We sell Halloween props for halls, shop counters and parties, and want a table-top showpiece for next season. It is an animatronic giant eyeball, gripped by a skeleton hand, that lights up, talks and looks from side to side.

1. Volume: 1,000 a year.
2. Height 508 mm (20 inches), within 10 mm. While moving, it stays inside a circle of 450 mm.
3. Mass 5.5 kg at most. People will lift it by the eyeball, so it must hold together when they do.
4. It stands on a table and looks up at standing visitors. Its gaze sweeps at least 35 degrees in all; there and back takes 10 to 15 seconds.
5. The eye glows from within. The user can set the brightness.
6. A voice clip starts when somebody comes near the front. The user can set the volume and switch the motion off.
7. It runs on 5 V and draws 7.5 W at most. It takes our stock adapter (5 V, 2 A, 5.5 x 2.1 mm barrel plug) or a USB-C supply. A wrong adapter of up to 12 V must do no harm.
8. Visitors will twist the eyeball. A twist of 5 N m at any moment, powered or not, must break nothing, and the normal sweep must return without help.
9. It doesn't tip on a 10 degree slope.
10. Use is indoors, 5 to 35 °C, in dry or damp rooms.
11. The maker is a plastics moulder with hand assembly. Its moulds are rigid, and those for hollow ware open in two pieces; it has no flexible moulds.

# The design

## What the brief loads

The height fixes the eye: a ball of 380 mm with its centre 315 mm above the table tops out at 505 mm. In 4 mm nylon it weighs 4π × 190² × 4 × 1.13 g/cm³ ≈ 2.05 kg. With hand, plinth and platter, about 4 kg turns, so 40 N rests on the swivel.

Running torque is small. The worst load is a visitor: 5 N m on the ball. Lifting by the ball hangs about 0.7 kg of base, 7 N, on the swivel.

## What turns, and what drives it

| Choice | Taken | Alternative, and why it loses |
|---|---|---|
| Moving part | Ball, hand and plinth together | Ball alone: its veins stand up to 2.6 mm proud and would sweep under the fingers, so the hand would need a visible gap that pinches |
| Sweep | Crank and rocker, motor always one way | Reversing motor: needs end sensors and a reversing driver, and hits the stops if a sensor fails |
| Weight | Six rollers on a 170 mm circle | A 38 mm thrust washer: the sculpture rocks at a side push of 40 × 19 / 245 = 3 N at ball height; the rollers hold 40 × 74 / 245 = 12 N |
| Overload | Clutch on the swivel post | Clutch at the crank: at the dead centres a twist puts no torque on the crank, so it can't slip, and the link takes 5 / 0.046 = 108 N |
| Lamp supply | Lead with a slack loop up the hollow post | Slip ring: not needed for 45 degrees |

## A sculpture that rigid moulds can release

The fingers wrap round the ball, so no rigid two-piece mould releases the whole. It becomes three rotational mouldings. Ball and plinth carry the load and are translucent PA6 with 4 mm walls. The hand carries none; it is soft PVC with a 2 mm wall, pulled warm off its knuckles' undercuts.

The ball stands on a 120 mm neck with one flat, which enters the plinth's socket 18 mm deep and can't go in turned. The socket leaves 0.5 to 1.4 mm for elastic adhesive, which takes up the mouldings' scatter.

The gaze rises 18 degrees. A flat on the ball has a 239 mm step that centres a translucent iris film, a clear dome and a raised rim; an opaque pupil mask sits in a smaller step below.

## From 3,000 rpm to a slow stare

A worm and 30-tooth wheel, then 12:48 and 12:60 spur pairs, give 30 × 4 × 5 = 600:1. The motor's 3,000 rpm becomes 5 rpm at the crank: 12 seconds there and back. That is at rated load; lightly loaded, it can near 3,000 × 1.2 / (1.2 - 0.3) = 4,000 rpm, or 9 seconds, so its driver must slow it.

A rocker of 50 mm swings 45 degrees when the crank is 50 × sin 22.5° = 19.1 mm. The link is 52 mm.

| Swivel | Value |
|---|---|
| Needed: rollers, friction 0.12 on their axles | 40 N × 0.12 × 1.5/6 × 85 mm = 0.10 N m |
| Motor at the crank, 30 % efficiency | 2.5 mN m × 600 × 0.3 = 0.45 N m |
| At the swivel, through the linkage | about twice that or more |
| Clutch lets go | 0.7 to 1 N m |

The 12-tooth pinions are shifted by 0.3 module to avoid undercut, and their spur wheels by -0.3, so centre distances stay standard. At the motor's current limit the last mesh carries 0.56 / 0.024 = 23 N. Over a 6 mm face that is about 23 / (6 × 0.8 × 0.25) = 19 MPa, where acetal yields at about 65; normal running takes under a fifth of it.

## Letting a visitor win

A spring presses the rocker's four ridges into a disc keyed on the post. Wire of 2 mm, 29 mm mean diameter and 2.5 coils give 2.7 N/mm; 13.5 mm of compression gives 36 N, or 39 N with the ridges lifted. With 40 degree flanks at 18 mm radius, slip comes at 39 × 0.018 × tan(46 to 54°) = 0.7 to 1 N m. The link then sees about 22 N at most.

After a slip, a 12 mm peg on the platter meets the end of a slot in the deck at 23 degrees, half a degree beyond the nominal sweep. That keeps the grooves where the next sweep can find them. A full 5 N m puts 100 N on the peg. At 4.25 mm from its root this gives under 3 MPa, against a yield of about 40 for ABS. The centre bush takes the same 100 N as side load: 100 / (26 × 13.8) = 0.3 MPa.

The same spring holds the base when the prop is lifted: its 36 N exceeds the base's 7 N. In a jerk, the spring cup's rim meets the rocker before the spring goes solid.

## Pieces, materials and processes

| Pieces | Material | Process, and what it asks |
|---|---|---|
| Ball, plinth | PA6 | Rotational moulding: closed hollow forms, rounded corners, openings cut after |
| Hand | PVC | Rotational moulding: shallow undercuts only |
| Iris, pupil mask, panel overlay | PC film, 0.5 mm | Die cutting |
| Dome | PETG | Thermoforming, flange routed |
| Housing, cover, platter, iris rim, knobs and caps, sensor hood | ABS | Injection moulding: draft, cored bosses; slides for the housing's panel and supply socket |
| Wheels, crank, rocker, bush, rollers | Acetal | Injection moulding: even walls |
| Gearbox halves, link, clutch disc, collar | PA6 | Injection moulding |
| Diffuser | PC | Injection moulding |
| Worm | Brass C360 | Turning |
| Output shaft | Steel 11SMnPb30 | Turning, flats milled |
| Clutch spring | Spring steel | Coiling |
| Lamp bracket | Aluminium 5052, 1.5 mm | Laser and four bends |
| Control and lamp boards | FR4 | Reflow |

At 1,000 a year, moulding gives repeatable fits and leaves little hand finishing. Motor, speaker, motion sensor with lens, controls, connectors, feet, rivet nuts, axles and screws are bought.

## Light, voice and leads

LEDs sit round the axis, about 112 mm above the table, under an opal cap, and light the ball through its neck. An aluminium bracket spreads their heat.

One board behind the panel carries knobs, button, motion sensor and USB-C socket. Each supply inlet has its own diode. A guard switch behind them stays off above 5.5 V. The speaker fires down through the cover, 6.5 mm above the table.

Lamp 0.7 A, motor 0.3 A, speaker 0.4 A and logic 0.03 A make 1.43 A, or 7.2 W.

Left to itself, a stalled motor would draw 1.2 A. With lamp and speaker at full that is 2.3 A, above the adapter's rating, until the motor's fuse opens. So the motor's driver holds it to 7.5 / 5 - 0.7 - 0.4 - 0.03 = 0.37 A at most. At that limit the motor gives 2.5 × 0.37 / 0.3 = 3.1 mN m, and the crank 3.1 mN m × 600 × 0.3 = 0.56 N m. The swivel gets about 1.1 N m or more, where the clutch needs up to 1 N m. That margin is thin, so a test must show that the motor still starts and slips the clutch.

The four leads end in four different plugs, so each has one home. The lamp lead passes an 8 mm hole in the post's end.

## Building and opening it

1. Bush, rollers, supply socket, lens and control board go into the housing.
2. The platter, with its lamp, is lowered in, and the base is turned over.
3. Thrust washer and clutch disc go on the post. The gearbox follows with its crank, link and rocker; the post guides the rocker home. Then come spring and collar.
4. Leads are plugged in and the cover closes with six screws.
5. The bonded sculpture drops on its key and takes four M4 screws from below, at 140 mm radius, outside the base.

For service, the cover gives access to board, speaker and drive; the four M4 screws free the sculpture and expose the lamp. Ball, hand and plinth don't come apart.

## Check against the brief

| Need | Verdict |
|---|---|
| 1,000 a year | Met: 1,000 / 250 days = 4 sets a day, and the slowest process, rotational moulding, takes about an hour a piece, so each of its three moulds is busy for 4 hours a day |
| 508 ± 10 mm; 450 mm circle | Met: 505 mm; about 400 mm at the fingertips |
| 5.5 kg; lifting by the ball | Mass about 5 kg by estimate, to be confirmed by weighing the first mouldings, whose charge of plastic can be cut; lifting to be tested, for the bonds' strength |
| Upward gaze; sweep of 35 degrees, 10 to 15 s | Angles met by estimate: 18 degrees up; sweep 45 nominal, 40 to 42 after play. Time open until the motor's driver is set for 12 s |
| Glow, with dimming | Hardware provided; dimming needs the firmware named in the next row; evenness and lamp temperature to be tested |
| Voice, volume, motion switch | Hardware provided; firmware and voice clip aren't in the design yet and must be added; sensing distance to be tested |
| 7.5 W; two supplies | Both inlets provided. Power not shown: nominally 7.2 W in running, 7.5 W with the motor stalled at its current limit, which leaves no room for tolerances. The lamp's top setting must come down until the measured draw fits; starting and clutch slip at that limit to be tested |
| Wrong adapter | To be tested |
| Twist of 5 N m | Peg and drive hold by calculation; bonds and recovery to be tested |
| 10 degree slope | Met by estimate: centre of mass 220 mm up, feet 76 mm out, atan(76/220) = 19 degrees |
| Indoors, dry or damp | Slotted screw holes let the nylon plinth swell; clutch recovery in damp to be tested, as are lamp heat at 35 °C and starting in stiff grease at 5 °C |

Weak spots still open:

- Ridges find their grooves from about 3.6 degrees away. Play leaves them up to 1.7 degrees off, and swollen nylon 2.8, so damp eats most of the margin. Unless recovery proves sure in damp, link, clutch disc and gearbox halves must change to a plastic that hardly swells, such as PBT.
- The plinth's socket may sink about 0.35 mm as the nylon creeps. The height allows that; the bonds' test must include it.

design.py (build123d, millimetres) builds the pieces and their assembly, and ends with product, the parts list, where each made piece names the folder of its shop programs. Its other words: bodies: what moves as one, the first standing still; joins: how the copies of a body hold; joints: a tree, each at 0 in the pose drawn; stops: copies that meet at the end of a range; loops: pins that close a linkage; couples: gears, screws, belts and cables; cables: drawn only; order: each copy with the way it comes from, and how far; show: about six seconds of the product at work; yearly: how many are made in a year; spec: the ratings, loads, sizes and flows of such a product; drives: what moves each axis. Part 1 of 2:

FILE: design.py
import functools
import math

from build123d import *


# ---- Sculpture. Its own frame looks along -y; longitude runs from there toward +x.
BALL_R, BALL_Z, BALL_WALL = 190, 315, 4
GAZE, FACE = 18, 139  # the flat face for the iris: its rise above level, and its distance from the ball's centre
PLINTH_R, PLINTH_BOTTOM, PLINTH_TOP, PLINTH_WALL = 168, 70, 124, 4
NECK_R, NECK_FLAT, NECK_END, NECK_PLAY = 60, 56, 106, 0.8  # the ball's keyed neck passes the palm, and stands in the plinth's socket
HAND_WALL, BOND = 2, 0.1

# Chains of bones: fullness of the section (2 is round) and its depth over its width; the joints (longitude, latitude,
# distance from the ball's centre, half width); each bone's half width at its first knuckle, waist and second knuckle.
CHAINS = {
    "little finger, wrist and index finger": (2.25, 1.0,
        [(-65, -20, 194, 3), (-61, -31.5, 198, 10.5), (-47.5, -52, 207, 17.5), (-5.5, -60.5, 204, 18), (42, -55.5, 202, 20), (63, -52.5, 198, 29.5),
         (88, -53.5, 200, 26), (113, -57.5, 203, 20.5), (160, -60.5, 204, 19), (206, -51, 205, 17), (225, -27, 197, 11), (229, -9, 194, 3)],
        [(4.5, 9, 13.5), (15, 14.5, 22.5), (21.5, 17, 23), (23, 19.5, 27), (27, 32, 34), (34, 34, 31), (30, 28, 25), (26, 21, 23),
         (23, 18, 21.5), (21.5, 13, 14.5), (13.5, 9.5, 4.5)]),
    "ring finger": (2.2, 1.0, [(-104, -70, 199, 14), (-84, -49, 202, 17), (-82.5, -23.5, 196, 10.5), (-81, -6, 194, 3)],
                    [(18, 18, 21), (21, 13, 14), (13.5, 9, 4.5)]),
    "middle finger": (2.2, 1.0, [(-142, -68, 199, 14), (-114, -48, 201, 17), (-106, -22, 197, 11), (-106, -3, 194, 3)],
                      [(18, 18, 21), (21, 13.5, 14.5), (13.5, 9.5, 4.5)]),
    "thumb": (2.6, 1.1, [(35, -45, 198, 12), (56, -39.5, 201, 19), (70.5, -34.5, 199, 16.5), (92, -28.5, 200, 12), (109.5, -17, 194, 8), (109, -3, 194, 3)],
              [(20, 23, 24), (26, 26, 23), (21, 21, 19), (16, 10, 10.5), (10, 8, 4.5)]),
}
WEB = (3.5, 1.0, [(36.5, -48.5, 200, 15), (58, -45, 202, 21), (91, -39.5, 189, 25)], [(15, 19.5, 21), (21, 23, 25)])  # fills the fork of thumb and wrist
WEB_END = -14  # an upright face ends the web, so that it holds no steel under the thumb
PALM = [(-88, -6), (-58, -48), (-42, -64), (-47, -84), (-36, -99), (-9, -100), (72, -86), (108, -56), (120, -4), (103, 44), (34, 94), (-14, 108),
        (-13, 84), (-40, 80), (-72, 85), (-84, 50), (-80, 20)]
BLENDS = [(76, -94, -162, 13.5), (81, -104, -162, 4.5), (70, -65, -180, 17), (100, -14, -182, 17.5), (137, -16, -152, 10), (146, -45, -128, 17), (97, -44, -182, 11)]
KNUCKLES = [(70, -108.5, -166.5, 14, 11.5), (-20, -116.3, -175.3, 14.5, 8.5)]  # oval pads on the front bones: centre, half height, half width

# Veins: half width, then (longitude, latitude) from root to tip.
VEIN_SINK = 0.5
VEINS = [
    (2.8, [(-76, -30.3), (-71, -26), (-68, -19), (-62, -13), (-59.5, -6), (-54.5, -1), (-51, 5)]),
    (2.7, [(-61.5, -12), (-54, -12.5), (-47, -12.5), (-41.5, -16.5), (-37.5, -20), (-36.5, -27), (-35.5, -34.5)]),
    (2.3, [(-41.5, -16.5), (-43.5, -23), (-46, -30), (-48, -36.5)]),
    (2.3, [(-59.3, -5.5), (-65, -6), (-72, -7)]),
    (2.6, [(-54.6, -0.9), (-58, 2.5), (-59, 7.5), (-65, 10), (-71, 11.5), (-74, 16), (-74, 18)]),
    (2.0, [(-58.9, 7.2), (-56, 8), (-53.5, 10.5)]),
    (2.4, [(-75, 5), (-71.5, 11), (-68, 16.5), (-63, 19), (-58, 21)]),
    (2.7, [(-77, 37), (-69, 39.5), (-61, 43), (-54, 45.5), (-48, 48.5)]),
    (2.2, [(-60.5, 43.2), (-55, 40.5), (-52, 36.5)]),
    (2.5, [(-75, 37.6), (-71, 31.5), (-64, 25.5), (-58, 24), (-53.5, 17)]),
    (2.0, [(-71, 31.5), (-72.3, 29.5), (-72, 27)]),
    (3.0, [(-112, 37), (-100, 44), (-86, 51.5), (-70, 52), (-58, 52), (-48, 51)]),
    (1.6, [(-56, 54.7), (-51, 55.3), (-46, 56)]),
    (2.3, [(-100, 65), (-75, 63.5), (-60, 61.5), (-45, 60.5), (-41, 66)]),
    (3.0, [(1, -53), (-7, -52.7), (-14, -51.5), (-22, -45.5), (-27, -40), (-32, -38), (-37, -37)]),
    (2.6, [(-33, -37.8), (-29, -32.5), (-24.5, -28), (-20, -24)]),
    (2.2, [(-22, -45.5), (-19.5, -40), (-20.5, -36.5), (-21.5, -33.5)]),
    (1.4, [(-28, -43), (-28.3, -45), (-29, -48)]),
    (2.5, [(-10.5, -48), (-3, -45), (4, -42), (11, -39.5), (15, -35), (17.5, -30.3)]),
    (2.3, [(49, -30.5), (44, -33), (38, -35.5), (31, -37), (25, -39.5), (14, -41)]),
    (2.6, [(57.5, -14.5), (50, -16.5), (44, -15.7), (37.5, -16.3), (34, -21), (33.7, -27), (36.5, -32)]),
    (2.2, [(43.8, -15.8), (46, -20), (52.5, -25)]),
    (2.5, [(60, -17.5), (57.2, -14), (50, -9), (47, -5), (46, -1.5)]),
    (2.6, [(112, 18), (96, 14), (80, 12.5), (72, 10), (66.5, 6.8), (61, 2), (53, -0.3), (49, -3.5)]),
    (2.4, [(66.7, 7), (61, 8.5), (57.5, 14), (56.5, 20), (60, 23.5), (65, 25), (68.5, 30)]),
    (2.0, [(56.6, 19.5), (55, 18.7), (53, 18)]),
    (2.1, [(80, 26.5), (73, 31), (67, 35.5), (63, 40), (56, 43.5), (51.5, 50)]),
    (1.7, [(72, 57.3), (68, 52), (67, 45), (63.8, 41.5)]),
    (2.2, [(105, 47), (88, 54), (72, 57.3), (62, 61), (55, 62), (50, 57)]),
    # at the back
    (2.8, [(175, 8), (162, 13), (150, 10), (138, 16), (126, 15), (118, 20)]),
    (2.2, [(150, 10), (144, 2), (136, -2), (130, -10)]),
    (2.8, [(188, 5), (200, 11), (212, 8), (224, 15), (238, 14), (250, 21)]),
    (2.2, [(212, 8), (214, -1), (209, -10), (210, -19)]),
    (2.8, [(180, 14), (176, 25), (183, 36), (177, 48), (186, 60), (180, 72)]),
    (2.2, [(183, 36), (197, 39), (208, 37), (222, 44)]),
    (2.2, [(176, 25), (163, 32), (152, 31), (138, 39)]),
    (2.6, [(182, -4), (176, -13), (180, -22), (171, -31), (168, -40)]),
]
KNOT_R, KNOT_SINK = 4.2, 1.6  # the veins swell where they fork or turn
KNOTS = [(37.5, -16.3), (44, -15.7), (57.3, -14.5), (33.8, -22.6), (56.5, 19.7), (66.6, 6.9), (93, 13.6), (-41.5, -16.5), (-54.5, -1), (-71.3, 11.2), (-74, 16), (-75, 37.5),
         (-60.7, 43.1), (-89, 50.3), (-33.3, -37.8)]

# ---- Eye: iris film over a pupil mask, under a clear dome. Heights run along the gaze from the ball's centre.
IRIS_R, PUPIL_R, MASK_R, FILM = 113, 55, 60, 0.5
DOME_FLANGE_R, DOME_FLANGE_T, DOME_WALL, DOME_TOP, DOME_SEAM_R = 118.5, 1.3, 1.5, 176.5, 52.5
SEAT, SEAT_R, SEAT_DRAFT = FACE - 4, 119.5, GAZE + 4  # the step in the ball's face that centres film, dome and rim
RIM_R, RIM_HEIGHT, RIM_LAP = 126, 5, SEAT + FILM + DOME_FLANGE_T + 0.3 - FACE

# ---- Base
POSE, SWEEP = -9, 45
BASE_R, BASE_BOTTOM, DECK, WALL = 125, 6.5, 66.5, 2.5
PANEL_Y, INNER_Y, NOSE_HALF = -120.5, -118, 75
OVERLAY_W, OVERLAY_BOTTOM, OVERLAY_TOP = 128, 8, 52.5
BOARD_TOP = 29  # the control board sets the height of all controls
KNOB_X, KNOB_Z, KNOB_TURN, KNOB_LENGTH = 46, BOARD_TOP + 6.5, 65, 12.5
BUTTON_X, BUTTON_Z, BUTTON_HOLE, USB_X = -24.7, BOARD_TOP + 4, 4.4, 27.2
OVERLAY_HOLES, USB_SLOT = [(-KNOB_X, KNOB_Z, 13), (KNOB_X, KNOB_Z, 13), (BUTTON_X, BUTTON_Z, BUTTON_HOLE)], (10.5, 4)
SENSOR_Z, LENS_R, HOOD_R, HOOD_EDGE = 31, 12, 15, 6.5
JACK_Y, JACK_Z = 124, 25  # barrel socket 5.5 x 2.1 at the back
PILOT, CLEAR = 2.3, 3.3  # holes for ST2.9 screws
DOWN = Rot(180, 0, 0)  # what goes in from below
DRAFT, FIT_DRAFT = 0.7, 0.55  # of bosses and ribs, and of faces that fit
COVER_SCREWS = [(113, 0), (113, 60), (113, 120), (113, 180), (125, 240), (125, 300)]  # radius and angle
COVER_POST_TOP, FOOT_CIRCLE, FOOT_D, FOOT_HEIGHT = 31, 108, 20, 7
LEAD_NOTCH_R = 107  # where a foot's rib holds the inlet lead
SPEAKER_AT, SPEAKER_R, SPEAKER_SEAT, SPEAKER_RIM = (-55, -15), 25, 13, 3
VENTS_AT = [(0, -70), (-60, 36), (45, -25)]

# ---- Swivel bearing and platter
PLATTER_R, PLATTER_Z, PLATTER_TOP, RIB_TOP = 148, 69.5, 72, 79.5
RECESS_R, RECESS_TOP, LAMP_HOLE_R = 118, 82, 44.5
MOUNT_CIRCLE, KEY_AT, KEY_HOLE, INSERT_D, INSERT_HEAD, INSERT_LENGTH = 140, (0, 130), 7.5, 6, 9, 11
POST_D, POST_FLATS, POST_SHOULDER, POST_END = 26, 21.4, 52, 31
BUSH_D, BUSH_END, COLLAR_D, COLLAR_SCREW_X, CABLE_HOLE = 30, 54, 38, 8, 8
TRACK_R, ROLLERS, ROLLER_D, ROLLER_W, AXLE_D = 85, 6, 12, 6, 3
ROLLER_Z = PLATTER_Z - ROLLER_D / 2
STOP_ANGLE, STOP_D, STOP_END = 23, 12, 61  # the stops lie close behind the sweep, so that a slipped clutch comes back to its grooves

# ---- Lamp
LAMP_R, LAMP_Z, LAMP_SCREW_X, LAMP_SOCKET_Y, PCB = 32, 110, 24, 13, 1.6
BRACKET_HALF, BRACKET_W, BRACKET_FOOT, BRACKET_SCREW_X, SHEET = 33, 44, 47, 41.5, 1.5

# ---- Crank and rocker: the motor never reverses
ROCKER, LINK, LINK_Z, LINK_T, LINK_PLAY, PIN_D = 50, 52, 49, 3.5, 0.25, 6
ARM_Z, ARM_TOP, ARM_W = 45.5, LINK_Z - 0.5, 13
CRANK = ROCKER * math.sin(math.radians(SWEEP / 2))
CRANK_AT = Vector(0, math.hypot(LINK, ROCKER * math.cos(math.radians(SWEEP / 2))))
ROCKER_MID = 90 + math.degrees(math.asin(LINK / CRANK_AT.Y))

# ---- Detent clutch on the platter's post. It lies behind the linkage, so it lets go at the dead centres too
CLUTCH_R, CLUTCH_T, DETENT_R, DETENT_H, DETENT_ANGLE = 22, POST_SHOULDER - ARM_TOP, 18, 1, 40
SPRING_D, SPRING_WIRE, SPRING_LENGTH, SPRING_FREE = 31, 2, 14, 27.5
SPRING_Z = ARM_Z - SPRING_LENGTH

# ---- Gear train, 600 to 1: worm, first gear, second gear, output gear
MODULE, SHIFT, BACKLASH = 0.8, 0.3, 0.16
WORM_WHEEL, PINION, SECOND_WHEEL, OUTPUT_WHEEL = 30, 12, 48, 60
REDUCTION = WORM_WHEEL * SECOND_WHEEL * OUTPUT_WHEEL / PINION ** 2
WORM_D, WORM_LENGTH, WORM_HUB, WORM_HUB_D, WORM_BORE, WORM_PLAY = 9.6, 20, 6, 6, 2, 0.3
WORM_LEAD = math.pi * MODULE
WORM_ROOT_GAP = WORM_LEAD / 2 + WORM_PLAY - 2.5 * MODULE * math.tan(math.radians(20))
SECOND_AT = CRANK_AT + Vector(MODULE * (OUTPUT_WHEEL + PINION) / 2, 0)
FIRST_AT = SECOND_AT + Vector(MODULE * (SECOND_WHEEL + PINION) / 2, 0).rotate(Axis.Z, -45)
MOTOR_X, MOTOR_Y, MOTOR_Z = FIRST_AT.X + (MODULE * WORM_WHEEL + WORM_D) / 2, FIRST_AT.Y - 15, 32
MOTOR_D, MOTOR_FLATS, MOTOR_LENGTH, MOTOR_SHAFT, MOTOR_REACH, TERMINAL_X, WORM_GAP = 24.2, 18.3, 30.5, 2, 12, 6, 2.2
WORM_BORE_DEPTH = MOTOR_REACH - WORM_GAP
BOX_BOTTOM, BOX_TOP, BOX_WALL = 11.5, 43.5, 2.2
BOX_ROOM = [(-26, 43), (21, 43), (40, 24), (40, 2), (76.5, 2), (76.5, 62), (40, 96), (-26, 96)]
BOX_SCREWS = [((-31.5, 70), 0), ((30, 101.5), 270), ((82, 52), 180), ((34.5, 12), 0)]  # screw, and the way to the wall
BOX_EARS = [((-20, 105.5), 270), ((86, 30), 180), ((8, 33.5), 90)]  # grommet, and the way to the wall
OUTPUT_Z, SECOND_Z, FIRST_Z, OUTPUT_FACE, OUTPUT_DISH, PINION_FACE = 16, 15.5, 22, 6, 3.6, 8
SECOND_FACE, FIRST_FACE, GEAR_AXLE, SECOND_AXLE_Z, FIRST_AXLE_Z = 4.5, 4, 24, 12.5, 16.5
SHAFT_D, SHAFT_FLATS, SHAFT_TOP, JOURNAL_D, FLANGE_D, FLANGE_T, TAP_DEPTH = 8, 5.5, 43.5, 4, 11, 1, 8
CRANK_Z, CRANK_SEAT, CRANK_HUB_D, RUNNING = 36.5, ARM_TOP - 2.8, 12, 0.2

# ---- Control board
BOARD_HALF, BOARD_FRONT, BOARD_BACK, BOARD_Z = 56, -116.9, -68, BOARD_TOP - PCB
BOARD_SCREWS = [(-36, -108), (36, -108), (-24, -74), (24, -74)]
SOCKET_X = {"inlet": -44, "speaker": -10, "lamp": 10, "motor": 44}
SOCKET_Y, USB_Y, USB_Z = BOARD_BACK - 0.8, PANEL_Y - FILM, BOARD_TOP + 1.6  # the USB-C mouth is flush with the overlay, so that a plug goes home
SWITCH_Y, SWITCH_STEM, SENSOR_Y = -113.35, 8.35, PANEL_Y + 3  # the switch's pins, and its stem from them; the sensor lies in the lens's focus
# Each lead has a JST plug of its own kind. Width, height and depth of the socket and of the plug's nose; width and height of the plug's head.
CONNECTORS = {"inlet": ((7.4, 6.1, 11.5), (5.7, 4.1, 5.9), (7.3, 5.7)), "speaker": ((5.75, 4.25, 4.05), (2.7, 2.4, 3.2), (3.75, 4.15)),
              "lamp": ((7.9, 5.5, 6), (4.7, 3.4, 5), (5.8, 4.5)), "motor": ((9.9, 5.5, 6), (6.7, 3.4, 5), (7.8, 4.5))}
PLUG_HEAD = 1.85


def on_ball(lon, lat, r):
    """A point at r from the ball's centre."""
    lon, lat = math.radians(lon), math.radians(lat)
    return Vector(r * math.sin(lon) * math.cos(lat), -r * math.cos(lon) * math.cos(lat), r * math.sin(lat))


def spine_through(points):
    marks = [0]
    for a, b in zip(points, points[1:]):
        marks.append(marks[-1] + (b - a).length)
    return Edge.make_spline(points, parameters=marks)


def across(spine, t):
    """The plane square to a spine; its x points at the ball's centre."""
    p, way = spine @ t, spine % t
    return Plane(p, x_dir=way * p.dot(way) - p, z_dir=way)


def vein(width, marks):
    """A bead on the ball that tapers toward its tip and sinks in at both ends."""
    spine = spine_through([on_ball(*mark, BALL_R) for mark in marks])
    count, rings = max(round(spine.length / 4), 6), []
    for k in range(count + 1):
        place, end = across(spine, k / count), k in (0, count)
        r = width * (0.4 if end else 1 - 0.3 * (k / count) ** 2)
        middle = place.origin.normalized() * (BALL_R - VEIN_SINK - r * end)
        rings.append(Wire.make_circle(r, Plane(middle, x_dir=place.x_dir, z_dir=place.z_dir)))
    return Solid.make_loft(rings)


GAZE_PLACE = Rot(90 - GAZE, 0, 0)  # the eye's pieces are drawn with z along the gaze


def keyed(grow):
    """Outline of the ball's neck, with its flat at the back."""
    with BuildSketch() as outline:
        Circle(NECK_R + grow)
        split(bisect_by=Plane.XZ.offset(-NECK_FLAT - grow))
    return outline.sketch


def globe(wall):
    """Sphere about the gaze, with the flat face and its seats for iris and pupil mask; with a wall, the room inside."""
    edge, mouth = math.sqrt(BALL_R ** 2 - FACE ** 2), SEAT_R + (FACE - SEAT) * math.tan(math.radians(SEAT_DRAFT))
    with BuildPart() as form:
        with BuildSketch(Plane.YZ) as section:
            with BuildLine():
                ThreePointArc((0, -BALL_R), (BALL_R, 0), (edge, FACE))
                Polyline((edge, FACE), (mouth, FACE), (SEAT_R, SEAT), (MASK_R + 0.8, SEAT), (MASK_R + 0.3, SEAT - FILM), (-20, SEAT - FILM), (-20, -BALL_R), (0, -BALL_R))
            make_face()
            fillet(section.vertices().sort_by_distance((edge, FACE, 0))[0], 8)
            if wall:
                offset(amount=-wall)
            split(bisect_by=Plane.YZ)
        revolve(axis=Axis.Z)
    return form.part


def ball_form(wall):
    """The globe on its neck, about its centre; with a wall, the room inside."""
    end = NECK_END - BALL_Z + wall
    with BuildPart() as form:
        extrude(Pos(0, 0, end) * keyed(-wall), amount=NECK_R)
        fillet(form.faces().sort_by(Axis.Z)[0].edges(), 6 - wall)
        add(GAZE_PLACE * globe(wall))
        if wall > 0:
            fillet(form.edges().filter_by_position(Axis.Z, -BALL_R, 20 - BALL_R).filter_by(lambda edge: edge.bounding_box().size.Z < 5), wall)
    return form.part


def knots(sink):
    return [Plane(on_ball(*mark, BALL_R - sink), z_dir=on_ball(*mark, 1)) * Solid.make_sphere(KNOT_R) for mark in KNOTS]


@functools.cache
def ball_skin():
    return ball_form(0).fuse(*(vein(*row) for row in VEINS), *knots(KNOT_SINK))


def make_eyeball():
    with BuildPart() as ball:
        add(ball_skin())
        add(ball_form(BALL_WALL), mode=Mode.SUBTRACT)
        add(knots(BALL_WALL + KNOT_R - 0.6), mode=Mode.SUBTRACT)  # the wall follows the knots
        hole(2 * LAMP_HOLE_R, NECK_END - BALL_Z, -BALL_R)  # lamp opening
    return ball.part


def bone_width(s, length, widths, necks):
    """Half width of a bone at s from its base: two knuckles and a waist, rounded down to the necks at its ends."""
    near = int(s > length / 2)
    d, knuckle, waist = min(s, length - s), widths[2 * near], widths[1]
    crown = min(0.2 * length, 1.6 * (knuckle - necks[near]))
    if d < crown:
        return necks[near] + (knuckle - necks[near]) * (1 - (1 - d / crown) ** 2)
    return waist + (knuckle - waist) * (1 + math.cos(math.pi * (d - crown) / (length / 2 - crown))) / 2


def bone_ring(place, depth, width, fullness):
    points = []
    for k in range(16):
        c, s = math.cos(math.pi * k / 8), math.sin(math.pi * k / 8)
        size = (abs(c) ** fullness + abs(s) ** fullness) ** (1 / fullness)
        points.append(place.from_local_coords((depth * c / size, width * s / size)))
    return Wire([Edge.make_spline(points, periodic=True, parameters=list(range(17)))])


def chain(row, wall):
    """A row of bones, lofted one by one along their spine; with a wall, the room inside."""
    fullness, deep, joints, bones = row
    points = [on_ball(*joint[:3]) for joint in joints]
    spine = spine_through(points)
    stations = [0, *(spine.param_at_point(p) * spine.length for p in points[1:-1]), spine.length]

    def outside(s):
        k = min(max(sum(s >= a for a in stations) - 1, 0), len(bones) - 1)
        return bone_width(s - stations[k], stations[k + 1] - stations[k], bones[k], (joints[k][3], joints[k + 1][3]))

    def half(s, ratio):
        return min(ratio * outside(s + wall * u / 8) - wall * math.sqrt(1 - (u / 8) ** 2) for u in range(-8, 9))

    faces, rings, end = [], [], wall
    for a, b in zip(stations, stations[1:]):
        a, b = max(a, end), min(b, stations[-1] - end)
        spots = [a + (b - a) * (k / 24 - 0.11 * math.sin(math.pi * k / 12)) for k in range(25)]
        rings.append([bone_ring(across(spine, s / stations[-1]), half(s, deep), half(s, 1), fullness) for s in spots])
        faces += Solid.make_loft(rings[-1]).faces().filter_by(GeomType.BSPLINE)
    return Solid(Shell([*faces, Face(rings[0][0]), Face(rings[-1][-1])])).fix()


def oval(height, width):
    with BuildPart() as egg:
        with BuildSketch(Plane.YZ):
            Ellipse(width, height)
            split(bisect_by=Plane.YZ)
        revolve(axis=Axis.Z)
    return egg.part


@functools.cache
def hand_form(wall):
    """The hand about the ball's centre: bones and palm, bedded on ball and plinth; with a wall, the room inside."""
    floor = PLINTH_TOP - BALL_Z
    with BuildPart() as form:
        add(chain(WEB, wall))
        split(bisect_by=Plane.XZ.offset(wall - WEB_END))
        with BuildSketch(Plane.XY.offset(floor - 15)):
            Polygon(*PALM, align=None)
            if wall:
                offset(amount=-1.1 * wall, kind=Kind.INTERSECTION)
        extrude(amount=90)
        for row in CHAINS.values():
            add(chain(row, wall))
        for x, y, z, height, width in KNUCKLES:
            add(Pos(x, y, z) * Rot(-8, 0, 0) * oval(height - wall, width - wall))
        for x, y, z, r in BLENDS if wall else ():
            with Locations((x, y, z)):
                Sphere(r)
        Sphere(BALL_R + BOND + 1.25 * wall, rotation=(90, 0, 90), mode=Mode.SUBTRACT)
        split(bisect_by=Plane.XY.offset(floor + wall))
        with BuildSketch(Plane.XY.offset(floor - 1)):
            add(keyed(NECK_PLAY + wall))
        extrude(amount=30, mode=Mode.SUBTRACT)
    return form.part


def make_skeleton_hand():
    with BuildPart() as hand:
        add(hand_form(0))
        add(hand_form(HAND_WALL), mode=Mode.SUBTRACT)
    return hand.part


def plinth_form(wall):
    """A closed ring, recessed below for the platter. Its middle is a tube round the lamp, which props the ball's socket on the floor; with a wall, the room inside."""
    with BuildPart() as socket:
        extrude(Pos(0, 0, NECK_END - wall) * keyed(NECK_PLAY + wall - 0.3), amount=PLINTH_TOP - NECK_END + 2 * wall, taper=-3)
        fillet(socket.faces().sort_by(Axis.Z)[0].edges(), 3 + wall)
    with BuildPart() as form:
        with BuildSketch(Plane.XZ) as section:
            Polygon((LAMP_HOLE_R + 1.5, RECESS_TOP), (RECESS_R - 1, RECESS_TOP), (RECESS_R, PLATTER_TOP), (PLATTER_R + 2, PLATTER_TOP), (PLATTER_R + 4, PLINTH_BOTTOM),
                    (PLINTH_R, PLINTH_BOTTOM), (PLINTH_R, PLINTH_TOP), (LAMP_HOLE_R + 0.5, PLINTH_TOP), (LAMP_HOLE_R + 0.5, NECK_END - 2.5), align=None)
            fillet(section.vertices().group_by(Axis.X)[-1], 2.5)
            fillet([section.vertices().sort_by_distance(corner)[0] for corner in ((LAMP_HOLE_R, RECESS_TOP, 0), (RECESS_R, RECESS_TOP, 0), (RECESS_R, PLATTER_TOP, 0))], 3)
            if wall:
                offset(amount=-1.3 * wall)
                offset(amount=0.3 * wall)
        revolve(axis=Axis.Z)
        add(socket.part, mode=Mode.SUBTRACT)
    return form.part


def make_plinth():
    with BuildPart() as plinth:
        add(plinth_form(0))
        add(plinth_form(PLINTH_WALL), mode=Mode.SUBTRACT)
        with PolarLocations(MOUNT_CIRCLE, 4):
            hole(INSERT_D, PLATTER_TOP, RECESS_TOP)
            hole(INSERT_D, PLATTER_TOP, PLATTER_TOP + (INSERT_HEAD - INSERT_D) / 2, 45)
        with Locations(KEY_AT):
            hole(KEY_HOLE, PLATTER_TOP, RECESS_TOP)
    return plinth.part


def make_pupil():
    with BuildPart() as pupil:
        peg(2 * MASK_R, 0, FILM, draft=0)
    return pupil.part


def make_iris():
    with BuildPart() as iris:
        peg(2 * DOME_FLANGE_R, 0, FILM, draft=0)
        hole(2 * PUPIL_R, 0, FILM)
    return iris.part


def dome_form(grow):
    """The dome's inner face, or the face that far outside it, filled down to the iris."""
    base, rise = IRIS_R - DOME_WALL, DOME_TOP - DOME_WALL - SEAT - FILM
    r = (base * base + rise * rise) / (2 * rise)
    with BuildPart() as form:
        with BuildSketch(Plane.XZ):
            with Locations((0, rise - r)):
                Circle(r + grow)
            Rectangle(DOME_FLANGE_R, 2 * rise, align=(Align.MIN, Align.MIN), mode=Mode.INTERSECT)
            if not grow:  # the fine ring that the tool's centre insert leaves
                with Locations((DOME_SEAM_R, rise - r + math.sqrt(r * r - DOME_SEAM_R ** 2))):
                    Polygon((-0.6, 0), (0.6, -0.4), (0.1, 0.3), align=None)
        revolve(axis=Axis.Z)
    return form.part


def make_dome():
    with BuildPart() as dome:
        peg(2 * DOME_FLANGE_R, 0, DOME_FLANGE_T, draft=0)
        add(dome_form(DOME_WALL))
        add(dome_form(0), mode=Mode.SUBTRACT)
    return dome.part


def make_iris_rim():
    """The raised rim is a moulding of its own, whose spigot enters the ball's step and laps the dome's flange"""
    spigot = SEAT_R + 0.5
    with BuildPart() as rim:
        with BuildSketch(Plane.XZ):
            with BuildLine():
                Polyline((RIM_R, 1), (RIM_R, 0), (spigot, 0), (spigot - 0.5, RIM_LAP), (IRIS_R, RIM_LAP), (IRIS_R, 0), (IRIS_R + 0.1, 3.2))
                ThreePointArc((IRIS_R + 0.1, 3.2), (IRIS_R + 4, RIM_HEIGHT), (spigot + 1, 3.2))
                ThreePointArc((spigot + 1, 3.2), (RIM_R - 2, 2.5), (RIM_R, 1))
            make_face()
            Polygon((IRIS_R + 1.8, RIM_LAP), (spigot - 2, RIM_LAP), (spigot - 2.1, 2.5), (IRIS_R + 1.9, 2.5), align=None, mode=Mode.SUBTRACT)  # cored from behind
        revolve(axis=Axis.Z)
    return rim.part


def peg(d, root, tip, draft=DRAFT, mode=Mode.ADD):
    """A round between two heights at each place in force, d across at its tip and drafted from its root."""
    height, upright = abs(tip - root), (Align.CENTER, Align.CENTER, Align.MIN)
    radii = (d / 2 + height * math.tan(math.radians(draft)), d / 2)
    with Locations((0, 0, min(root, tip))):
        if draft:
            Cone(*(radii if root < tip else radii[::-1]), height, align=upright, mode=mode)
        else:
            Cylinder(d / 2, height, align=upright, mode=mode)


def hole(d, mouth, end, draft=0):
    peg(d, mouth, end, draft, Mode.SUBTRACT)


def pad(length, width, root, tip, draft=DRAFT, mode=Mode.ADD):
    """A rib or block between two heights, of these sizes at its tip."""
    grow = 2 * abs(tip - root) * math.tan(math.radians(draft))
    add(Solid.make_loft([Pos(0, 0, z) * Wire.make_rect(length + g, width + g) for z, g in ((root, grow), (tip, 0))], ruled=True), mode=mode)


def block(x, y, z, mode=Mode.ADD):
    """A box between pairs of coordinates."""
    with Locations((sum(x) / 2, sum(y) / 2, sum(z) / 2)):
        Box(abs(x[1] - x[0]), abs(y[1] - y[0]), abs(z[1] - z[0]), mode=mode)


def pilot(mouth, end):
    """A cored hole for an ST2.9 screw."""
    hole(PILOT - 2 * abs(end - mouth) * math.tan(math.radians(FIT_DRAFT)), mouth, end, FIT_DRAFT)


def drafted(outline, start, end, draft=1):
    """The outline, narrowing from one height to another."""
    solid = Solid.extrude_taper(outline.face(), (0, 0, abs(end - start)), draft)
    return Pos(0, 0, start) * (solid if end > start else solid.mirror(Plane.XY))


def cored_boss(tip, d=7.5, solid=11.5):
    """A long boss that hangs from the deck, cored from above."""
    peg(d, DECK - 1, tip)
    hole(4.4, DECK, tip + solid, DRAFT)


def polar(r, angle):
    return Vector(r, 0).rotate(Axis.Z, angle)


def on_panel(x, z, y=PANEL_Y):
    """The place of a control: its z points out of the panel."""
    return Pos(x, y, z) * Rot(90, 0, 0)


def base_outline(inset):
    """Drum with the flat nose, at the bottom rim."""
    front = PANEL_Y - 1.1 + inset * 1.2
    with BuildSketch() as outline:
        Circle(BASE_R - inset)
        split(bisect_by=Plane.XZ.offset(100), keep=Keep.BOTTOM)
        Polygon((inset - NOSE_HALF, front), (NOSE_HALF - inset, front), (NOSE_HALF + 11 - inset, -85), (inset - NOSE_HALF - 11, -85), align=None)
        fillet(outline.vertices().group_by(Axis.Y)[0], 6 - inset)
    return outline.sketch


def housing_room():
    with BuildPart() as room:
        add(drafted(base_outline(WALL), BASE_BOTTOM, DECK - WALL))
        with Locations((0, JACK_Y - WALL + 5)):  # flat for the socket's nut
            pad(18, 10, DECK, JACK_Z - 9, mode=Mode.SUBTRACT)
    return room.part


def panel_openings():
    with BuildPart() as openings:
        with Locations(on_panel(-KNOB_X, KNOB_Z), on_panel(KNOB_X, KNOB_Z)):
            peg(7.6, 0, -3.5, 0)
        with Locations(on_panel(BUTTON_X, BUTTON_Z)):
            peg(BUTTON_HOLE, 0, -3.5, 0)
        with Locations(on_panel(0, SENSOR_Z)):
            peg(2 * LENS_R + 0.4, 0, -3.5, 0)
            with PolarLocations(LENS_R + 0.52, 3, 90):  # crush ribs hold the lens
                hole(1.2, 0, -3.5)
            peg(2 * HOOD_R + 0.3, 0, -FILM, 0)
        block((USB_X - 6, USB_X + 6), (PANEL_Y, INNER_Y + 1), (BOARD_Z - 0.3, BOARD_TOP + 3.8))
    return openings.part


def jack_opening():
    with BuildPart() as opening:
        with Locations(Pos(0, JACK_Y, JACK_Z) * Rot(-90, 0, 0)):
            peg(13, 0, 2, 0)
            peg(8.3, 0, -3.5, 0)
    return opening.part


def axle_slot():
    """A roller's axle is pushed down a flared mouth, and snaps in under four nibs."""
    half = AXLE_D / 2 + 0.05
    with BuildPart() as slot:
        with BuildSketch(Plane.YZ):
            with Locations((0, ROLLER_Z + 0.05)):
                Circle(half)
            Polygon((-half, ROLLER_Z + 0.05), (half, ROLLER_Z + 0.05), (half, DECK - 0.6), (half + 0.4, DECK), (-half - 0.4, DECK), (-half, DECK - 0.6), align=None)
        extrude(amount=8.2, both=True)
        with Locations(*(Pos(x, y, ROLLER_Z + 1.5) * Rot(0, 90, 0) for x in (-6, 6) for y in (-half - 0.6, half + 0.6))):
            hole(1.6, -0.6, 0.6)
    return slot.part


def make_housing():
    under = DECK - WALL
    with BuildPart() as housing:
        add(drafted(base_outline(0), BASE_BOTTOM, DECK))
        fillet(housing.edges().group_by(Axis.Z)[-1], 3)
        split(bisect_by=Plane.XZ.offset(-PANEL_Y), keep=Keep.BOTTOM)
        add(housing_room(), mode=Mode.SUBTRACT)
        # Deck with its ribs, roller wells and bosses
        for k in range(ROLLERS):
            start = ROCKER + STOP_D - 3 if k == 2 else BUSH_D / 2  # the stop peg swings across the third rib
            with Locations(Rot(0, 0, 360 / ROLLERS * k) * Pos((start + BASE_R - 2) / 2, 0)):
                pad(BASE_R - 2 - start, 1.4, under + 1, under - 7)
        peg(BUSH_D + 5, under + 1, BUSH_END)
        hole(BUSH_D, DECK, BUSH_END, FIT_DRAFT)
        with PolarLocations(TRACK_R, ROLLERS):
            pad(ROLLER_W + 4.8, ROLLER_D + 5.5, under + 1, ROLLER_Z - 8.7)
            pad(20.5, AXLE_D + 4, under + 1, ROLLER_Z - 3.5)
            pad(ROLLER_W + 0.6, ROLLER_D + 1.5, DECK, ROLLER_Z - 6.7, mode=Mode.SUBTRACT)
            add(axle_slot(), mode=Mode.SUBTRACT)
        with Locations(*(polar(*place) for place in COVER_SCREWS)):
            cored_boss(COVER_POST_TOP)
            pilot(COVER_POST_TOP, COVER_POST_TOP + 10)
        with PolarLocations(FOOT_CIRCLE + 2.5, 4, 45):  # ribs that stand on the cover over the feet
            pad(17, 1.2, under + 1, BASE_BOTTOM + WALL, FIT_DRAFT)
        with PolarLocations(BASE_R - 5, 4, 45):
            pad(5.4, 1.2, under + 1, BASE_BOTTOM + WALL + 5.5, FIT_DRAFT)
        with Locations(Rot(0, 0, 135) * Pos(LEAD_NOTCH_R, 0)):
            pad(3.4, 5, BASE_BOTTOM + WALL, BASE_BOTTOM + WALL + 6, 3, Mode.SUBTRACT)
        with Locations(*BOARD_SCREWS):
            cored_boss(BOARD_TOP)
            pilot(BOARD_TOP, BOARD_TOP + 10)
        with Locations(*(at for at, _ in BOX_EARS)):
            with PolarLocations(0, 2, 0, 180):  # gussets
                pad(24, 1.4, under + 1, under - 9)
            peg(5.9, MOTOR_Z + 4, MOTOR_Z - 2, FIT_DRAFT)
            cored_boss(MOTOR_Z + 4, 9, 4.5)
            pilot(MOTOR_Z - 2, MOTOR_Z + 7)
        with BuildSketch(Plane.XY.offset(DECK)):  # the slot's ends stop the platter when the clutch has let go
            SlotArc(CenterArc((0, 0), ROCKER, ROCKER_MID - STOP_ANGLE + 0.5, 2 * STOP_ANGLE - 1), STOP_D + 1)
        extrude(amount=-WALL, mode=Mode.SUBTRACT)
        add(panel_openings(), mode=Mode.SUBTRACT)
        add(jack_opening(), mode=Mode.SUBTRACT)
    return housing.part


def speaker_screws():
    return [Vector(SPEAKER_AT) + polar(SPEAKER_R + 3.6, 120 * k) for k in range(3)]


def make_bottom_cover():
    """With screw posts, vents, and the speaker's grille and seat"""
    top = BASE_BOTTOM + WALL
    with BuildPart() as cover:
        add(drafted(base_outline(WALL + 0.3), BASE_BOTTOM, top + 5))
        add(drafted(base_outline(WALL + 2), top + 5, top), mode=Mode.SUBTRACT)
        with Locations(SPEAKER_AT):
            peg(2 * SPEAKER_R - 1, top, SPEAKER_SEAT)
            hole(2 * SPEAKER_R - 4.5, SPEAKER_SEAT, top, DRAFT)
        with BuildSketch(Plane.XY.offset(BASE_BOTTOM)):
            for y in range(-15, 16, 5):
                with Locations(Vector(SPEAKER_AT) + (0, y)):
                    SlotOverall(2 * math.sqrt((SPEAKER_R - 3.5) ** 2 - y * y), 3.2)
            with Locations(*VENTS_AT), GridLocations(6, 0, 12, 1):
                SlotOverall(36, 3.2, rotation=90)
        extrude(amount=WALL, mode=Mode.SUBTRACT)
        with Locations(*speaker_screws()):
            peg(6.6, top, SPEAKER_SEAT + SPEAKER_RIM - 0.3)  # low, so that the screw's flange clamps the speaker's rim
            pilot(SPEAKER_SEAT + SPEAKER_RIM, top - 0.5)
        with Locations(*(polar(*place) for place in COVER_SCREWS)):
            peg(9.4, top, COVER_POST_TOP)
            hole(6.2, BASE_BOTTOM, COVER_POST_TOP - WALL, DRAFT)
            hole(CLEAR + 0.2, BASE_BOTTOM, COVER_POST_TOP)
        with PolarLocations(FOOT_CIRCLE, 4, 45):
            hole(FOOT_D + 0.6, BASE_BOTTOM, FOOT_HEIGHT)
    return cover.part


def overlay_outline():
    """Corners of the overlay in the panel's plane, with their radii; its notch clears hood and lens."""
    half, lens, sill = OVERLAY_W / 2, LENS_R + 0.7, HOOD_EDGE - 0.3
    start = math.degrees(math.asin(sill / lens))
    step = (90 + start) / 2
    round_lens = [polar(lens / math.cos(math.radians(step / 2)), start - (k + 0.5) * step) for k in range(2)]
    right = [(half, OVERLAY_BOTTOM, 0), (half, OVERLAY_TOP, 9), (HOOD_R + 2.5, OVERLAY_TOP, 0), (HOOD_R + 0.7, SENSOR_Z + sill, 3), (polar(lens, start).X, SENSOR_Z + sill, 0),
             *((at.X, SENSOR_Z + at.Y, lens - 0.1) for at in round_lens)]
    return right + [(-x, z, r) for x, z, r in right[::-1]]


def make_overlay():
    with BuildPart() as overlay:
        with BuildSketch() as sheet:
            Polygon(*(corner[:2] for corner in overlay_outline()), align=None)
            for x, z, r in overlay_outline():
                if r:
                    fillet(sheet.vertices().sort_by_distance((x, z, 0))[0], r)
            for x, z, d in OVERLAY_HOLES:
                with Locations((x, z)):
                    Circle(d / 2, mode=Mode.SUBTRACT)
            with Locations((USB_X, USB_Z)):
                SlotOverall(*USB_SLOT, mode=Mode.SUBTRACT)
        extrude(amount=FILM)
    return overlay.part


def hood_edge():
    return Plane((0, HOOD_EDGE, 0), z_dir=(0, 1, -0.06))


def make_sensor_hood():
    with BuildPart() as hood:
        with BuildSketch(Plane.XZ):
            Circle(HOOD_R)
            Circle(HOOD_R - 2, mode=Mode.SUBTRACT)
            Rectangle(HOOD_R, HOOD_R, align=(Align.MIN, Align.MIN), mode=Mode.INTERSECT)
        revolve(axis=Axis.Z)
        split(bisect_by=hood_edge())
    return hood.part


def knob_pointer(grow):
    """The pointer that runs from the cap down the knob's flank."""
    with BuildPart() as pointer:
        with Locations((0, 5.5)):
            pad(1.3 + 2 * grow, 1.7 + 2 * grow, KNOB_LENGTH + 0.5, 3 - grow)
    return pointer.part


def make_knob():
    with BuildPart() as knob:
        with BuildSketch(Plane.XZ):
            Polygon((6.3, 0), (8, 0), (7.9, 1.2), (6.5, 2.6), (5.5, KNOB_LENGTH), (0, KNOB_LENGTH), (0, 1.4), (6, 1.4), align=None)
        revolve(axis=Axis.Z)
        hole(7.6, 0, 4, 2)  # room for the bush
        add(drafted(d_shaft(6.35), 0, KNOB_LENGTH, FIT_DRAFT), mode=Mode.SUBTRACT)  # for a 6 mm flatted shaft
        with Locations(polar(3.55, 30), polar(3.55, 150), (0, -2.05)):  # crush ribs, 0.2 tight across
            peg(1.2, KNOB_LENGTH, 5, FIT_DRAFT)
        add(knob_pointer(0.05), mode=Mode.SUBTRACT)
    return knob.part


def make_knob_cap():
    with BuildPart() as cap:
        peg(10.9, KNOB_LENGTH, KNOB_LENGTH + 1.6, 2)
        fillet(cap.edges().sort_by(Axis.Z)[-1], 0.7)
        add(knob_pointer(0))
    return cap.part


def d_shaft(d):
    with BuildSketch() as section:
        Circle(d / 2)
        split(bisect_by=Plane.XZ.offset(d / 2 - 1.5), keep=Keep.BOTTOM)
    return section.sketch


def make_platter():
    """Carries the plinth on the rollers and turns on its hollow post, whose two flats key the clutch disc"""
    with BuildPart() as platter:
        peg(2 * PLATTER_R, PLATTER_Z, PLATTER_TOP, 0)
        peg(2 * RECESS_R - 4, PLATTER_TOP, RIB_TOP, 5)  # pilot for the plinth
        hole(2 * RECESS_R - 7.2, RIB_TOP, PLATTER_TOP, DRAFT)
        peg(2 * ROCKER + 1.6, PLATTER_TOP, RIB_TOP)  # ring rib that backs the stop peg
        hole(2 * ROCKER - 1.6, RIB_TOP, PLATTER_TOP, DRAFT)
        peg(POST_D, PLATTER_TOP, RIB_TOP)
        with PolarLocations((RECESS_R + POST_D / 2 - 4) / 2, 8):
            pad(RECESS_R - POST_D / 2 - 2, 1.4, PLATTER_TOP, RIB_TOP)
        peg(POST_D - 0.2, PLATTER_Z, POST_SHOULDER, FIT_DRAFT)
        add(drafted(two_flats(POST_D - 0.2, POST_FLATS), POST_SHOULDER, POST_END, FIT_DRAFT))
        chamfer(platter.faces().sort_by(Axis.Z)[0].edges(), 0.4)
        hole(POST_D - 4.6, RIB_TOP, POST_SHOULDER + 2.2, DRAFT)
        add(drafted(two_flats(POST_D - 4.8, POST_FLATS - 4.4), POST_SHOULDER + 2.2, POST_END + 2.5, DRAFT), mode=Mode.SUBTRACT)
        with GridLocations(2 * COLLAR_SCREW_X, 0, 2, 1):
            peg(6.4, POST_END + 1, POST_END + 9)
            pilot(POST_END + 9, POST_END)
        hole(CABLE_HOLE, POST_END, POST_END + 2.5)
        with GridLocations(2 * BRACKET_SCREW_X, 0, 2, 1):
            peg(6.4, PLATTER_TOP, RIB_TOP)
            pilot(RIB_TOP, PLATTER_Z + 1.3)
        with Locations(polar(ROCKER, ROCKER_MID)):  # stop peg
            peg(STOP_D, PLATTER_Z, STOP_END)
            peg(STOP_D - 1, PLATTER_TOP, RIB_TOP)
            hole(STOP_D - 4.6, RIB_TOP, STOP_END + 2.3, DRAFT)
        with BuildSketch(Plane.XY.offset(PLATTER_Z)), PolarLocations(MOUNT_CIRCLE, 4):  # slots let the plinth swell and shrink
            SlotOverall(7, 4.8)
        extrude(amount=PLATTER_TOP - PLATTER_Z, mode=Mode.SUBTRACT)
        with Locations(KEY_AT):  # lets the plinth go on one way only
            peg(5.6, PLATTER_TOP, PLATTER_TOP + 4, 2)
            hole(2.6, PLATTER_TOP + 4, PLATTER_TOP, 2)
    return platter.part


def make_centre_bush():
    with BuildPart() as bush:
        peg(BUSH_D + 6, DECK, DECK + 1.5, 0)
        peg(BUSH_D + 0.09, DECK, BUSH_END + 0.2, FIT_DRAFT)
        chamfer(bush.edges().sort_by(Axis.Z)[0], 0.5)
        hole(POST_D + 0.2, DECK + 1.5, BUSH_END + 0.2, FIT_DRAFT)
        chamfer(bush.faces().sort_by(Axis.Z)[-1].inner_wires()[0].edges(), 0.5)
    return bush.part


def make_collar():
    """A cup that seats the clutch spring. It holds the base on when the prop is lifted by the ball; its rim meets the rocker before the spring goes solid"""
    rim = ARM_Z - DETENT_H - 0.6
    with BuildPart() as collar:
        peg(COLLAR_D - 1, POST_END - 2.5, rim)
        hole(SPRING_D + 1.5, rim, SPRING_Z, DRAFT)
        hole(POST_D - 0.2, SPRING_Z, POST_END)
        hole(CABLE_HOLE, POST_END - 2.5, POST_END)
        with GridLocations(2 * COLLAR_SCREW_X, 0, 2, 1):
            hole(CLEAR, POST_END - 2.5, POST_END)
    return collar.part


def make_roller():
    """Crowned, so that it rolls on the round track without scrubbing"""
    r, half, bore = ROLLER_D / 2, ROLLER_W / 2, AXLE_D / 2 + 0.1
    with BuildPart() as roller:
        with BuildSketch(Plane.XZ):
            with BuildLine():
                ThreePointArc((r - 0.15, -half), (r, 0), (r - 0.15, half))
                Polyline((r - 0.15, half), (bore, half), (bore, -half), (r - 0.15, -half))
            make_face()
            with Locations((3.7, half), (3.7, -half)):
                Rectangle(1.4, 4, mode=Mode.SUBTRACT)
        revolve(axis=Axis.Z)
    return roller.part


def make_lamp_bracket():
    """Hat section that lifts the lamp board to the ball and spreads its heat"""
    foot, top = RIB_TOP + SHEET / 2, LAMP_Z - SHEET / 2
    with BuildPart() as bracket:
        with BuildSketch(Plane.XZ):
            with BuildLine():
                FilletPolyline((-BRACKET_FOOT, foot), (-BRACKET_HALF, foot), (-BRACKET_HALF, top), (BRACKET_HALF, top), (BRACKET_HALF, foot), (BRACKET_FOOT, foot),
                               radius=1.5 * SHEET)
            trace(line_width=SHEET)
        extrude(amount=BRACKET_W / 2, both=True)
        fillet(bracket.edges().filter_by(Axis.Z).filter_by(lambda edge: abs(edge.center().X) > BRACKET_FOOT - 0.1), 3)
        hole(CABLE_HOLE + 2, RIB_TOP, LAMP_Z)
        with GridLocations(2 * LAMP_SCREW_X, 0, 2, 1):
            hole(CLEAR, RIB_TOP, LAMP_Z)
        with GridLocations(2 * BRACKET_SCREW_X, 0, 2, 1):
            hole(CLEAR + 0.3, RIB_TOP, LAMP_Z)
    return bracket.part


def make_lamp_board():
    with BuildPart() as board:
        peg(2 * LAMP_R, 0, PCB, 0)
        hole(CABLE_HOLE, 0, PCB)
        with GridLocations(2 * LAMP_SCREW_X, 0, 2, 1):
            hole(3.2, 0, PCB)
    return board.part


def diffuser_form(wall):
    with BuildPart() as form:
        peg(2 * (LAMP_R - 0.6 - wall), 0, 18 - wall, 2)
        fillet(form.edges().sort_by(Axis.Z)[-1], 7 - wall)
    return form.part


def make_diffuser():
    """Opal cap over the LEDs, with vents in its crown"""
    with BuildPart() as diffuser:
        add(diffuser_form(0))
        add(diffuser_form(1.6), mode=Mode.SUBTRACT)
        with GridLocations(2 * LAMP_SCREW_X, 0, 2, 1):
            peg(5.8, 16.6, 0)
            pilot(0, 15)
        with PolarLocations(9, 6):
            hole(4, 15, 18)
    return diffuser.part

def toothed(teeth, shift):
    """Involute outline of 20 degrees, with a tooth on +x."""
    pressure, pitch = math.radians(20), MODULE * teeth / 2
    base, root, tip = pitch * math.cos(pressure), pitch - MODULE * (1.25 - shift), pitch + MODULE * (1 + shift)

    def flank(r, middle, side):
        roll = math.acos(min(base / r, 1))
        half = (MODULE * (math.pi / 2 + 2 * shift * math.tan(pressure)) - BACKLASH / 2) / (2 * pitch) + math.tan(pressure) - pressure - math.tan(roll) + roll
        return polar(r, middle + side * math.degrees(half))

    start, step = max(base, root), 360 / teeth
    with BuildSketch() as outline:
        with BuildLine():
            for middle in (k * step for k in range(teeth)):
                for side in (-1, 1):
                    ThreePointArc(*(flank(r, middle, side) for r in (start, start + 0.4 * (tip - start), tip)))
                    if root < base:
                        Line(flank(root, middle, side), flank(base, middle, side))
                Line(flank(tip, middle, -1), flank(tip, middle, 1))
                Line(flank(root, middle, 1), flank(root, middle + step, -1))
        make_face()
    return outline.sketch


def cluster_gear(teeth, shift, face):
    """A wheel over its pinion, dished to a thin web."""
    top = PINION_FACE + face
    with BuildPart() as gear:
        extrude(toothed(PINION, SHIFT), amount=PINION_FACE, dir=(0, 0, 1))
        extrude(Pos(0, 0, PINION_FACE) * toothed(teeth, shift), amount=face, dir=(0, 0, 1))
        hole(MODULE * teeth - 6.5, top, PINION_FACE + 2, 2)
        peg(7, PINION_FACE, top, 2)
        for face in (0, top):  # cored from both ends
            hole(AXLE_D + RUNNING, face, PINION_FACE - 1.5, FIT_DRAFT)
    return gear.part


def make_first_gear():
    return cluster_gear(WORM_WHEEL, 0, FIRST_FACE)


def make_second_gear():
    return cluster_gear(SECOND_WHEEL, -SHIFT, SECOND_FACE)


def two_flats(d, flats, play=0):
    with BuildSketch() as section:
        Circle((d + play) / 2)
        Rectangle(2 * d, flats + play, mode=Mode.INTERSECT)
    return section.sketch


def make_output_gear():
    """Keyed on the shaft's flats, and seated on its flange."""
    hub = OUTPUT_FACE + 2
    with BuildPart() as gear:
        extrude(toothed(OUTPUT_WHEEL, -SHIFT), amount=OUTPUT_FACE, dir=(0, 0, 1))
        hole(MODULE * OUTPUT_WHEEL - 7, 0, OUTPUT_DISH, 2)
        peg(SHAFT_D + 4, OUTPUT_DISH, 0, 2)
        peg(SHAFT_D + 4, OUTPUT_FACE, hub, 2)
        extrude(two_flats(SHAFT_D, SHAFT_FLATS, 0.15), amount=hub, mode=Mode.SUBTRACT)
        chamfer(gear.faces().group_by(Axis.Z)[0].sort_by(SortBy.AREA)[0].inner_wires()[0].edges(), 0.3)
    return gear.part


def detents(grow):
    """Four ridges; under the spring's 36 N they let go at 0.7 to 1 N m, by the grease: seven times the running torque, and 22 N in the link at most."""
    height = DETENT_H + grow
    with BuildPart() as ridge:
        with BuildSketch(Plane.YZ.offset(DETENT_R)):
            Trapezoid(1 + 2 * height / math.tan(math.radians(DETENT_ANGLE)), height, DETENT_ANGLE, align=(Align.CENTER, Align.MIN))
        extrude(amount=2.5 + 6 * grow, both=True)
    return [Rot(0, 0, 45 + 90 * k) * ridge.part for k in range(4)]


def make_clutch_disc():
    """Keyed on the post's flats, and seated on their shoulders; grooved on both faces, so that it has no wrong way up."""
    with BuildPart() as disc:
        peg(2 * CLUTCH_R - 0.1, 0, CLUTCH_T)
        extrude(two_flats(POST_D, POST_FLATS, 0.1), amount=CLUTCH_T, mode=Mode.SUBTRACT)
        with Locations(Location(), Pos(0, 0, CLUTCH_T) * DOWN):
            add(detents(0.08), mode=Mode.SUBTRACT)
    return disc.part


def link_pin():
    """A headed screw keeps the link's eye on this pin."""
    end = LINK_Z + LINK_T + LINK_PLAY
    peg(9, ARM_TOP, LINK_Z, 0)
    peg(PIN_D, ARM_TOP, end, FIT_DRAFT)
    pilot(end, ARM_Z)


def make_rocker():
    """Loose on the post; the spring presses its ridges into the clutch disc"""
    with BuildPart() as rocker:
        with BuildSketch(Plane.XY.offset(ARM_Z)) as outline:
            Circle(CLUTCH_R)
            with Locations(Rot(0, 0, ROCKER_MID) * Pos(ROCKER / 2, 0)):
                SlotCenterToCenter(ROCKER, ARM_W + 3)
            fillet(outline.vertices().sort_by_distance(polar(CLUTCH_R, ROCKER_MID))[:2], 10)
        extrude(amount=ARM_TOP - ARM_Z)
        hole(POST_D + 0.1, ARM_Z, ARM_TOP)
        chamfer(rocker.faces().sort_by(Axis.Z)[-1].inner_wires()[0].edges(), 0.5)
        with Locations((0, 0, ARM_TOP)):
            add(detents(0))
        with Locations(polar(ROCKER, ROCKER_MID)):
            link_pin()
    return rocker.part


def make_clutch_spring():
    with BuildPart() as spring:
        peg(SPRING_D, 0, SPRING_LENGTH, 0)
        hole(SPRING_D - 2 * SPRING_WIRE, 0, SPRING_LENGTH)
    return spring.part


def make_output_shaft():
    """Its flats key the output gear and the crank"""
    with BuildPart() as shaft:
        peg(JOURNAL_D, BOX_BOTTOM, OUTPUT_Z, 0)
        peg(FLANGE_D, OUTPUT_Z - FLANGE_T, OUTPUT_Z, 0)
        peg(SHAFT_D, OUTPUT_Z, SHAFT_TOP, 0)
        rims = shaft.edges().filter_by(GeomType.CIRCLE).sort_by(Axis.Z)
        chamfer([rims[0], rims[-1]], 0.5)
        for side in (-1, 1):
            block((-SHAFT_D, SHAFT_D), (side * SHAFT_FLATS / 2, side * SHAFT_D), (OUTPUT_Z, SHAFT_TOP), Mode.SUBTRACT)
        hole(3, SHAFT_TOP, SHAFT_TOP - TAP_DEPTH)
        hole(2.5, SHAFT_TOP, SHAFT_TOP - TAP_DEPTH - 2)
    return shaft.part


def make_worm():
    """One start, right-handed; pressed on the knurl of the motor's shaft, until its bore bottoms."""
    tip, root = WORM_D / 2 + MODULE, WORM_D / 2 - 1.25 * MODULE
    wide = WORM_ROOT_GAP / 2 + (tip + 0.2 - root) * math.tan(math.radians(20))
    with BuildPart() as groove:
        with BuildLine():
            Helix(WORM_LEAD, WORM_LEAD, root)
        with BuildSketch(Plane.XZ):
            Polygon((root, -WORM_ROOT_GAP / 2), (tip + 0.2, -wide), (tip + 0.2, wide), (root, WORM_ROOT_GAP / 2), align=None)
        sweep(is_frenet=True)
    with BuildPart() as worm:
        with BuildSketch(Plane.XZ):
            Polygon((0, 0), (WORM_HUB_D / 2, 0), (WORM_HUB_D / 2, WORM_HUB), (root - 0.2, WORM_HUB), (tip, WORM_HUB + 1), (tip, WORM_LENGTH - 2),
                    (root - 0.2, WORM_LENGTH), (0, WORM_LENGTH), align=None)
        revolve(axis=Axis.Z)
        for k in range(2, 9):
            add(Pos(0, 0, (k - 0.5) * WORM_LEAD) * groove.part, mode=Mode.SUBTRACT)
        hole(WORM_BORE, 0, WORM_BORE_DEPTH)
        chamfer(worm.faces().sort_by(Axis.Z)[0].inner_wires()[0].edges(), 0.3)
    return worm.part


def make_crank():
    """Its hub is the output shaft's upper journal"""
    with BuildPart() as crank:
        with BuildSketch(Plane.XY.offset(ARM_Z)):
            with Locations((CRANK / 2, 0)):
                SlotCenterToCenter(CRANK, ARM_W)
        extrude(amount=ARM_TOP - ARM_Z)
        peg(CRANK_HUB_D - 0.2, ARM_Z, CRANK_Z, FIT_DRAFT)
        extrude(Pos(0, 0, CRANK_Z) * two_flats(SHAFT_D, SHAFT_FLATS, 0.12), amount=SHAFT_TOP - CRANK_Z, mode=Mode.SUBTRACT)
        chamfer(crank.faces().sort_by(Axis.Z)[0].inner_wires()[0].edges(), 0.3)
        hole(3.4, SHAFT_TOP, ARM_TOP)
        hole(6.4, ARM_TOP, CRANK_SEAT)
        with Locations((CRANK, 0)):
            link_pin()
    return crank.part


def make_link():
    with BuildPart() as link:
        with BuildSketch():
            with Locations((LINK / 2, 0)):
                Rectangle(LINK, 9)
            with Locations((0, 0), (LINK, 0)):
                Circle(PIN_D + 0.3)
        extrude(amount=LINK_T, taper=1)
        with Locations((0, 0), (LINK, 0)):
            hole(PIN_D + 0.3, 0, LINK_T)
    return link.part


def box_outline(grow):
    with BuildSketch() as outline:
        Polygon(*BOX_ROOM, align=None)
        fillet(outline.vertices(), 4)
        if grow:
            offset(amount=grow)
    return outline.sketch


def box_room(face):
    """The room in the half whose outer face is at this height."""
    return drafted(box_outline(0), MOTOR_Z, face + math.copysign(2, MOTOR_Z - face))


MOTOR_PLACE = Pos(MOTOR_X, MOTOR_Y, MOTOR_Z) * Rot(-90, 0, 0)  # z along the shaft, from the motor's face


def motor_section(play):
    with BuildSketch() as section:
        Circle(MOTOR_D / 2 + play)
        Rectangle(2 * MOTOR_D, MOTOR_FLATS + 2 * play, mode=Mode.INTERSECT)
    return section.sketch


def gearbox_half(face):
    """Shell and motor cradle of a half, parted on the motor's axis."""
    floor = face + math.copysign(1, MOTOR_Z - face)
    with BuildPart() as half:
        add(drafted(box_outline(BOX_WALL), MOTOR_Z, face))
        add(box_room(face), mode=Mode.SUBTRACT)
        for y in (0.9, -6, -MOTOR_LENGTH + 8, -MOTOR_LENGTH - 1.15):
            with Locations((MOTOR_X + 0.5, MOTOR_Y + y)):
                pad(MOTOR_D + 4, 1.3, floor, MOTOR_Z)
        extrude(MOTOR_PLACE * motor_section(0.05), amount=-MOTOR_LENGTH - 0.3, mode=Mode.SUBTRACT)
        with Locations(MOTOR_PLACE):
            hole(6.3, 0, 3)
            hole(16, -MOTOR_LENGTH, -MOTOR_LENGTH - 2.5)
            with Locations((-TERMINAL_X, 0)):
                hole(6, -MOTOR_LENGTH - 3, -MOTOR_Y - 1)  # way out for the motor's lead
    return half.part


def make_gearbox_lower():
    with BuildPart() as lower:
        add(gearbox_half(BOX_BOTTOM))
        for at, way in BOX_SCREWS:
            with Locations(Pos(*at) * Rot(0, 0, way)):
                peg(6.4, MOTOR_Z, MOTOR_Z - 10.5)
                with Locations((3, 0)):
                    pad(2.6, 4, MOTOR_Z, MOTOR_Z - 10.5)
                pilot(MOTOR_Z, MOTOR_Z - 9)
        extrude(Pos(0, 0, MOTOR_Z) * box_outline(1.1), amount=-1.7, mode=Mode.SUBTRACT)  # rebate for the upper half's lip
        with Locations(CRANK_AT):
            peg(JOURNAL_D + 4.5, BOX_BOTTOM + 1, OUTPUT_Z - FLANGE_T)
            hole(JOURNAL_D + RUNNING, BOX_BOTTOM, OUTPUT_Z)
        for at, z, seat in ((SECOND_AT, SECOND_Z, SECOND_AXLE_Z), (FIRST_AT, FIRST_Z, FIRST_AXLE_Z)):
            with Locations(at):
                peg(6.4, BOX_BOTTOM + 1, z)
                hole(AXLE_D - 0.04, z, seat)
        with Locations(FIRST_AT):
            hole(3.4, BOX_BOTTOM, FIRST_AXLE_Z - 1.5, 2)
    return lower.part
